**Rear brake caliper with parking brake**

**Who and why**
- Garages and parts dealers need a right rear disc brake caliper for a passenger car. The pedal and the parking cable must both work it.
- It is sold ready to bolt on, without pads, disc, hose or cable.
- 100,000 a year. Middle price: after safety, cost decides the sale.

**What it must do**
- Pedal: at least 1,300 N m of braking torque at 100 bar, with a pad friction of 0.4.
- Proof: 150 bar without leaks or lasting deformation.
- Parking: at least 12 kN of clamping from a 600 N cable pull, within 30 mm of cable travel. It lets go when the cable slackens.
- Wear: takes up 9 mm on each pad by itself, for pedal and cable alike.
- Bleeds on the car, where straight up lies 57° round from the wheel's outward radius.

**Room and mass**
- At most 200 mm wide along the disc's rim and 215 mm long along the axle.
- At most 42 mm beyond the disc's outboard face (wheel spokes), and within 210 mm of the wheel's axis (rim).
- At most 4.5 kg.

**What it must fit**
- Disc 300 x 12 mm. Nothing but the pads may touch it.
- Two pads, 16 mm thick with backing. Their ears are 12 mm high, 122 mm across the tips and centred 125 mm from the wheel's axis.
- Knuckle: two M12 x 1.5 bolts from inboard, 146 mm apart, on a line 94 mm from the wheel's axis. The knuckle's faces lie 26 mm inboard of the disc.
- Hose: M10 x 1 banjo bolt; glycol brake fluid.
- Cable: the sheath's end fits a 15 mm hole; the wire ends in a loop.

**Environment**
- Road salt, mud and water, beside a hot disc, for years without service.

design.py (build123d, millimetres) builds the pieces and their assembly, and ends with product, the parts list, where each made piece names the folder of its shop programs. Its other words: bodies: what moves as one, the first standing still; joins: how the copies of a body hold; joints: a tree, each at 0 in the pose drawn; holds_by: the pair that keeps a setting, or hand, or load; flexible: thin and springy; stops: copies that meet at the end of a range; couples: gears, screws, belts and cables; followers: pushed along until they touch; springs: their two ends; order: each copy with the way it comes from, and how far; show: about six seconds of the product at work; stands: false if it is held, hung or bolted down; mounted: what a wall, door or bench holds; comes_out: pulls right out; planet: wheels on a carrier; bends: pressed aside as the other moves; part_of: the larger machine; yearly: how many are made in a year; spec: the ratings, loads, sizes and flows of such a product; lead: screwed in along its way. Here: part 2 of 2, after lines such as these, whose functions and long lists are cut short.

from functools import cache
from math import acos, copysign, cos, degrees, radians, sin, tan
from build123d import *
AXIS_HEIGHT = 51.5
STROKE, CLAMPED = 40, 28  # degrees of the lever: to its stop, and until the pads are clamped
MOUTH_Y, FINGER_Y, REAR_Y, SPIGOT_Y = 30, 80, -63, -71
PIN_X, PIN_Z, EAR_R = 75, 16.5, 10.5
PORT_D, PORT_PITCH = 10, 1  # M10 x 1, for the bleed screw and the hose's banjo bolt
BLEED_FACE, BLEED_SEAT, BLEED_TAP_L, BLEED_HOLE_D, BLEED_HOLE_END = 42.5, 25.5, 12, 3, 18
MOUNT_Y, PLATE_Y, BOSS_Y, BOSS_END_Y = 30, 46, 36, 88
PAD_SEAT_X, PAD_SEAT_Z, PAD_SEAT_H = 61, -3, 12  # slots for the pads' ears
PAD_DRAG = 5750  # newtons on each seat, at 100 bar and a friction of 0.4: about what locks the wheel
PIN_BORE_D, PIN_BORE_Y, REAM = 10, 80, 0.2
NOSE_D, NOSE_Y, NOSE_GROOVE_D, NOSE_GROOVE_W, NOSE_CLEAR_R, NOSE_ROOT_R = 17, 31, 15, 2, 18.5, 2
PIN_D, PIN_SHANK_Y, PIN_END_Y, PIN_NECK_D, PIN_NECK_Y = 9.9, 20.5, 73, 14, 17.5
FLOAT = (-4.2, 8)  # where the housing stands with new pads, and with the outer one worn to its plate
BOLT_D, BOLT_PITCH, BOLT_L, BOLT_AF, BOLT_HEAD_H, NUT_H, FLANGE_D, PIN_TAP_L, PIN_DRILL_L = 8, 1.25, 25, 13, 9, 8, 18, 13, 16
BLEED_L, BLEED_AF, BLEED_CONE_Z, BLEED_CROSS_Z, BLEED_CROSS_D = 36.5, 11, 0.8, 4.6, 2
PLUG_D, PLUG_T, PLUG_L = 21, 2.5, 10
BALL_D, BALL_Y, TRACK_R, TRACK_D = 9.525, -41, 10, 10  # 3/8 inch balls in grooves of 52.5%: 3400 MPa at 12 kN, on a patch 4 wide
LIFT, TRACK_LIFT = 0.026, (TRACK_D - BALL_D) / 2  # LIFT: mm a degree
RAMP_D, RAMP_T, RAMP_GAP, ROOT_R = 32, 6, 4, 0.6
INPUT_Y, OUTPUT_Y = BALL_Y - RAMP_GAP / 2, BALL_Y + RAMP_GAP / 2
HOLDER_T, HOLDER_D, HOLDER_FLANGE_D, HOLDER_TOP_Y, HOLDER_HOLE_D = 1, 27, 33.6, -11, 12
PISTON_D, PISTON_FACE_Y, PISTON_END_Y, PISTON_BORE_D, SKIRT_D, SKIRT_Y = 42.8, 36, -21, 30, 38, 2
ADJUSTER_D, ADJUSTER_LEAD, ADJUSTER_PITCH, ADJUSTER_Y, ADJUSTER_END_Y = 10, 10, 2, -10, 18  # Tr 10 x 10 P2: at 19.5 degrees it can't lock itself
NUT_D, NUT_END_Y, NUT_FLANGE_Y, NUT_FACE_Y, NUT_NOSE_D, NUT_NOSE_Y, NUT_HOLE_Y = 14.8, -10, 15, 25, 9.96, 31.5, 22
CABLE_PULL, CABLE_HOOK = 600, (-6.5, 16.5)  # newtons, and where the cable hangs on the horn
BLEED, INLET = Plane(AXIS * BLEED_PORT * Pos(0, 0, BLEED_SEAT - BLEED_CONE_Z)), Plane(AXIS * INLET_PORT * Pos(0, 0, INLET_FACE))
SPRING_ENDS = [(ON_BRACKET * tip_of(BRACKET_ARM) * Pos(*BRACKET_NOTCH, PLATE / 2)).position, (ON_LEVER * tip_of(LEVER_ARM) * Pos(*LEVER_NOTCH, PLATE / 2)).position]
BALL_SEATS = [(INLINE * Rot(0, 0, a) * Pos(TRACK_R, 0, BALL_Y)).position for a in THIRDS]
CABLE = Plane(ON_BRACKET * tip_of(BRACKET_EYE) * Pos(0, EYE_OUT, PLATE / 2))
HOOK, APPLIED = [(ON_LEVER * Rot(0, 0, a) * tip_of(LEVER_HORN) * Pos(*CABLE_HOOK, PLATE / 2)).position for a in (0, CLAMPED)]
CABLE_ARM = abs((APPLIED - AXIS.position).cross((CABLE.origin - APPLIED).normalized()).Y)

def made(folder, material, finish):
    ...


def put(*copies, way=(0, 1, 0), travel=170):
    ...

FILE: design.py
def thread(male, d, pitch, start, end):
    return [{"male": male, "d": d, "pitch": pitch, "from": [0, 0, start], "to": [0, 0, end]}]


def on_axis(y):
    return [0, y, AXIS_HEIGHT]


IRON, RUBBER, INBOARD = "cast iron", "black rubber", (0, -1, 0)  # both castings are zinc plated and passivated dark grey, over their cast skin
BALLS = ["Ball-1", "Ball-2", "Ball-3"]
product = {
    "name": "Rear brake caliper with parking brake",
    "yearly": 100000,
    "pieces": {
        "Carrier": made("carrier", "ductile iron EN-GJS-600-3", IRON),
        "Housing": made("housing", "ductile iron EN-GJS-500-7", IRON),

        "Guide pin": made("guide_pin", "bolt steel 23MnB4", "zinc steel"),
        "Pin boot": made("pin_boot", "rubber EPDM", RUBBER),
        "Bleed screw": made("bleed_screw", "free-cutting steel 11SMnPb30", "zinc steel"),
        "Cable bracket": made("cable_bracket", "structural steel S355", "zinc flake"),
        "Lever": made("lever", "structural steel S355", "zinc flake"),
        "Lever seal": made("lever_seal", "rubber EPDM", RUBBER),
        "Return spring": made("return_spring", "spring steel", "zinc flake"),
        "Input ramp": made("input_ramp", "case-hardening steel 16MnCr5", "steel"),
        "Ball cage": made("ball_cage", "steel DC01", "steel"),

        "Pushrod": made("pushrod", "case-hardening steel 16MnCr5", "steel"),
        "Inner spring": made("inner_spring", "spring steel", "steel"),
        "Spring holder": made("spring_holder", "steel DC01", "steel"),
        "Piston seal": made("piston_seal", "rubber EPDM", RUBBER),
        "Piston boot": made("piston_boot", "rubber EPDM", RUBBER),
        "Piston": made("piston", "cold-heading steel C10C", "chrome"),
        "Adjuster nut": made("adjuster_nut", "bolt steel 23MnB4", "steel"),
        "Pin bolt": {"bought": "hexagon flange bolt M8x25, class 10.9, with locking patch", "material": "steel", "finish": "zinc flake", "threads": thread(True, BOLT_D, BOLT_PITCH, 0, -BOLT_L)},
        "Lever nut": {"bought": "hexagon flange nut DIN 6923 M8, class 10, with locking patch", "material": "steel", "finish": "zinc flake", "threads": thread(False, BOLT_D, BOLT_PITCH, 0.8, NUT_H)},
        "Dust plug": {"bought": "threaded dust plug M10x1", "material": "HDPE", "finish": "#1fa84a plastic", "threads": thread(True, PORT_D, PORT_PITCH, 0, -PLUG_L)},
        "Bracket screw": {"bought": "ISO7380 M6x14", "material": "steel", "finish": "zinc flake"},  # class 10.9, with a locking patch
        "Shaft bush": {"bought": "PTFE-lined wrapped bush 15x17x12", "material": "steel", "finish": "steel"},
        "Shaft seal": {"bought": "ORING 15x2", "material": "rubber EPDM"},
        "Back-up ring": {"bought": "PTFE back-up ring 15x18.2x1.2", "material": "PTFE", "finish": "white plastic"},
        "Nut seal": {"bought": "ORING 7x1.5", "material": "rubber EPDM"},
        "Shaft bearing": {"bought": "needle thrust bearing AXK 1528 with washer, 15x28x3", "material": "bearing steel 100Cr6", "finish": "steel"},
        "Nut bearing": {"bought": "needle thrust bearing AXK 1528, 15x28x2", "material": "bearing steel 100Cr6", "finish": "steel"},
        "Thrust washer": {"bought": "hardened thrust washer AS 1528, 15x28x1", "material": "spring steel", "finish": "steel"},
        "Wave washer": {"bought": "wave spring washer for a 30 mm bore, 22x29.6x0.4, 75 N at 2 mm", "material": "spring steel", "finish": "blackened steel", "flexible": True},
        "Ball": {"bought": "BALL 9.525"},
        "Holder ring": {"bought": "snap ring (circlip) SB 34", "material": "spring steel", "finish": "blackened steel", "flexible": True},
        "Piston ring": {"bought": "snap ring (circlip) SB 30", "material": "spring steel", "finish": "blackened steel", "flexible": True},
    },
    "bodies": {
        "carrier": ["Carrier-1", "Pin boot-1", "Pin boot-2"],
        "housing": ["Housing-1", "Guide pin-1", "Guide pin-2", "Pin bolt-1", "Pin bolt-2", "Cable bracket-1", "Bracket screw-1", "Lever seal-1", "Return spring-1",
                    "Shaft bush-1", "Back-up ring-1", "Shaft seal-1", "Shaft bearing-1", "Inner spring-1", "Spring holder-1", "Holder ring-1", "Piston seal-1", "Piston boot-1"],
        "lever": ["Lever-1", "Lever nut-1", "Input ramp-1"],
        "cage": ["Ball cage-1"],
        **{ball.lower(): [ball] for ball in BALLS},
        "pushrod": ["Pushrod-1"],
        "nut": ["Adjuster nut-1", "Nut seal-1"],
        "piston": ["Piston-1", "Nut bearing-1", "Thrust washer-1", "Thrust washer-2", "Wave washer-1", "Piston ring-1"],
        "bleed screw": ["Bleed screw-1"],
        "plug": ["Dust plug-1"],
    },
    "joins": [["Shaft bush-1", "Housing-1", "press"], ["Lever-1", "Input ramp-1", "press"], ["Piston boot-1", "Housing-1", "snap"], ["Lever seal-1", "Housing-1", "press"],
              ["Pin boot-1", "Carrier-1", "snap"], ["Pin boot-2", "Carrier-1", "snap"]],
    "joints": [
        {"name": "float", "type": "slide", "on": "carrier", "moves": "housing", "at": [PIN_X, BOSS_Y, AXIS_HEIGHT + PIN_Z], "axis": INBOARD, "range": [PIN_END_Y - PIN_BORE_Y, PIN_END_Y - NOSE_Y], "comes_out": True, "holds_by": "load"},
        {"name": "lever", "type": "hinge", "on": "housing", "moves": "lever", "at": on_axis(REAR_Y), "axis": INBOARD, "range": [0, STROKE]},
        {"name": "cage", "type": "screw", "on": "housing", "moves": "cage", "at": on_axis(BALL_Y), "axis": INBOARD, "pitch": -360 * LIFT, "range": [0, STROKE / 2]},
        *[{"name": ball.lower(), "type": "hinge", "on": "cage", "moves": ball.lower(), "at": seat, "axis": (Vector(on_axis(BALL_Y)) - seat).normalized()} for ball, seat in zip(BALLS, BALL_SEATS)],
        {"name": "pushrod", "type": "slide", "on": "housing", "moves": "pushrod", "at": on_axis(OUTPUT_Y), "axis": [0, 1, 0], "range": [0, STROKE * LIFT]},
        {"name": "adjuster", "type": "screw", "on": "pushrod", "moves": "nut", "at": on_axis(0), "axis": [0, 1, 0], "pitch": ADJUSTER_LEAD, "range": [0, 360 * (ADJUSTER_END_Y - NUT_END_Y) / ADJUSTER_LEAD], "comes_out": True},
        {"name": "piston", "type": "slide", "on": "housing", "moves": "piston", "at": on_axis(0), "axis": [0, 1, 0], "range": [0, FINGER_Y - PISTON_END_Y], "comes_out": True},
        {"name": "bleed", "type": "screw", "on": "housing", "moves": "bleed screw", "at": BLEED.origin, "axis": BLEED.z_dir, "pitch": PORT_PITCH, "range": [0, 360 * BLEED_TAP_L / PORT_PITCH], "comes_out": True},
        {"name": "plug", "type": "screw", "on": "housing", "moves": "plug", "at": INLET.origin, "axis": INLET.z_dir, "pitch": PORT_PITCH, "range": [0, 360 * PLUG_L / PORT_PITCH], "comes_out": True},
    ],
    "stops": [{"joint": "lever", "at": 0, "between": ["Lever-1", "Cable bracket-1"]}, {"joint": "lever", "at": STROKE, "between": ["Lever-1", "Cable bracket-1"]},
              {"joint": "bleed", "at": 0, "between": ["Bleed screw-1", "Housing-1"]}, {"joint": "plug", "at": 0, "between": ["Dust plug-1", "Housing-1"]}],
    # Each boot is fast at both ends: its second bead sits in the groove of the piston or pin, and its folds stretch
    "bends": [["Piston boot-1", "Piston-1"], ["Pin boot-1", "Guide pin-1"], ["Pin boot-2", "Guide pin-2"]],
    "couples": [{"follows": "cage", "drive": "lever", "ratio": 0.5, "between": ["Ball-1", "Pushrod-1"], "friction": True, "planet": True},
                *[{"follows": ball.lower(), "drive": "lever", "ratio": TRACK_R / BALL_D, "between": [ball, "Input ramp-1"], "friction": True, "planet": True} for ball in BALLS]],
    "followers": [{"joint": "pushrod", "between": ["Pushrod-1", *BALLS], "toward": -1}, {"joint": "piston", "between": ["Piston-1", "Adjuster nut-1"], "toward": -1}],
    "springs": [{"copy": "Return spring-1", "from": ["housing", SPRING_ENDS[0]], "to": ["lever", SPRING_ENDS[1]]},
                {"copy": "Inner spring-1", "from": ["pushrod", on_axis(OUTPUT_Y + RAMP_T)], "to": ["housing", on_axis(HOLDER_TOP_Y - HOLDER_T)]}],
    "order": [
        {"group": "piston", "steps": [
            {"put": ["Piston-1"]},
            {"group": "nut", "steps": [{"put": ["Adjuster nut-1"]}, put("Nut seal-1", travel=10)]},
            *[put(c, way=INBOARD, travel=60) for c in ("@nut", "Nut bearing-1", "Thrust washer-1", "Wave washer-1", "Thrust washer-2", "Piston ring-1")]]},
        {"group": "housing", "steps": [
            {"put": ["Housing-1"]}, put("Shaft bush-1", way=INBOARD, travel=20),
            *[put(c) for c in ("Back-up ring-1", "Shaft seal-1", "Shaft bearing-1")], put("Input ramp-1", travel=200),
            put("Cable bracket-1", way=INBOARD, travel=40), put("Bracket screw-1", way=INBOARD, travel=50),
            *[put(c, way=INBOARD, travel=50) for c in ("Lever seal-1", "Lever-1", "Lever nut-1")], put("Return spring-1", way=(1, -1, 0), travel=40),  # stretched and hooked on
            put("Ball cage-1"), put(*BALLS),
            *[put(c) for c in ("Pushrod-1", "Inner spring-1", "Spring holder-1", "Holder ring-1", "Piston seal-1", "Piston boot-1")],
            {**put("@piston", travel=110), "lead": ADJUSTER_LEAD, "at": on_axis(0)},
            put("Bleed screw-1", way=BLEED.z_dir, travel=40), put("Dust plug-1", way=INLET.z_dir, travel=20)]},
        {"put": ["Carrier-1"]}, put("Pin boot-1", "Pin boot-2", way=INBOARD, travel=20), put("Guide pin-1", "Guide pin-2", way=INBOARD, travel=80),
        put("@housing", way=(0, 0, 1), travel=100), put("Pin bolt-1", "Pin bolt-2", way=INBOARD, travel=30)],
    "show": [{"move": {"lever": STROKE}, "seconds": 1.2}, {"move": {"lever": 0}, "seconds": 0.8},
             {"move": {"adjuster": 360 * 2 * FLOAT[1] / ADJUSTER_LEAD, "float": FLOAT[1]}, "seconds": 1.5}, {"move": {"lever": STROKE}, "seconds": 1}, {"move": {"lever": 0}, "seconds": 0.7},
             {"move": {"adjuster": 0, "float": 0}, "seconds": 1}],
    "spec": {"size": [181, 195, 110], "grams": 4700, "mates": [["Housing-1", "M10x1"], ["Carrier-1", "M12x1.5"]],
             "work": [{"drive": "lever", "by": "arm", "rated": round(CABLE_PULL * CABLE_ARM), "out": "piston", "travel": 1, "newtons": 12000}],  # through the car's hand lever and cable
             "loads": [{"in": "Housing-1", "bar": 150}, {"on": "Cable bracket-1", "newtons": CABLE_PULL, "way": CABLE.z_dir, "at": CABLE.origin},
                       {"on": "Lever-1", "newtons": CABLE_PULL, "way": (CABLE.origin - HOOK).normalized(), "at": HOOK},
                       {"on": "Carrier-1", "newtons": PAD_DRAG, "way": [1, 0, 0], "at": [PAD_SEAT_X, FINGER_Y, AXIS_HEIGHT + PAD_SEAT_Z]}],
             "flows": [{"of": "brake fluid", "bar": 100, "in": INLET.from_local_coords((0, 0, -PLUG_L - 3)), "out": BLEED.from_local_coords((0, 0, BLEED_L - 6)),
                        "open": {"bleed": 180}, "shut": {"bleed": 0}}]},
    "stands": False, "mounted": ["Carrier-1"], "part_of": "car's rear disc brake",
}
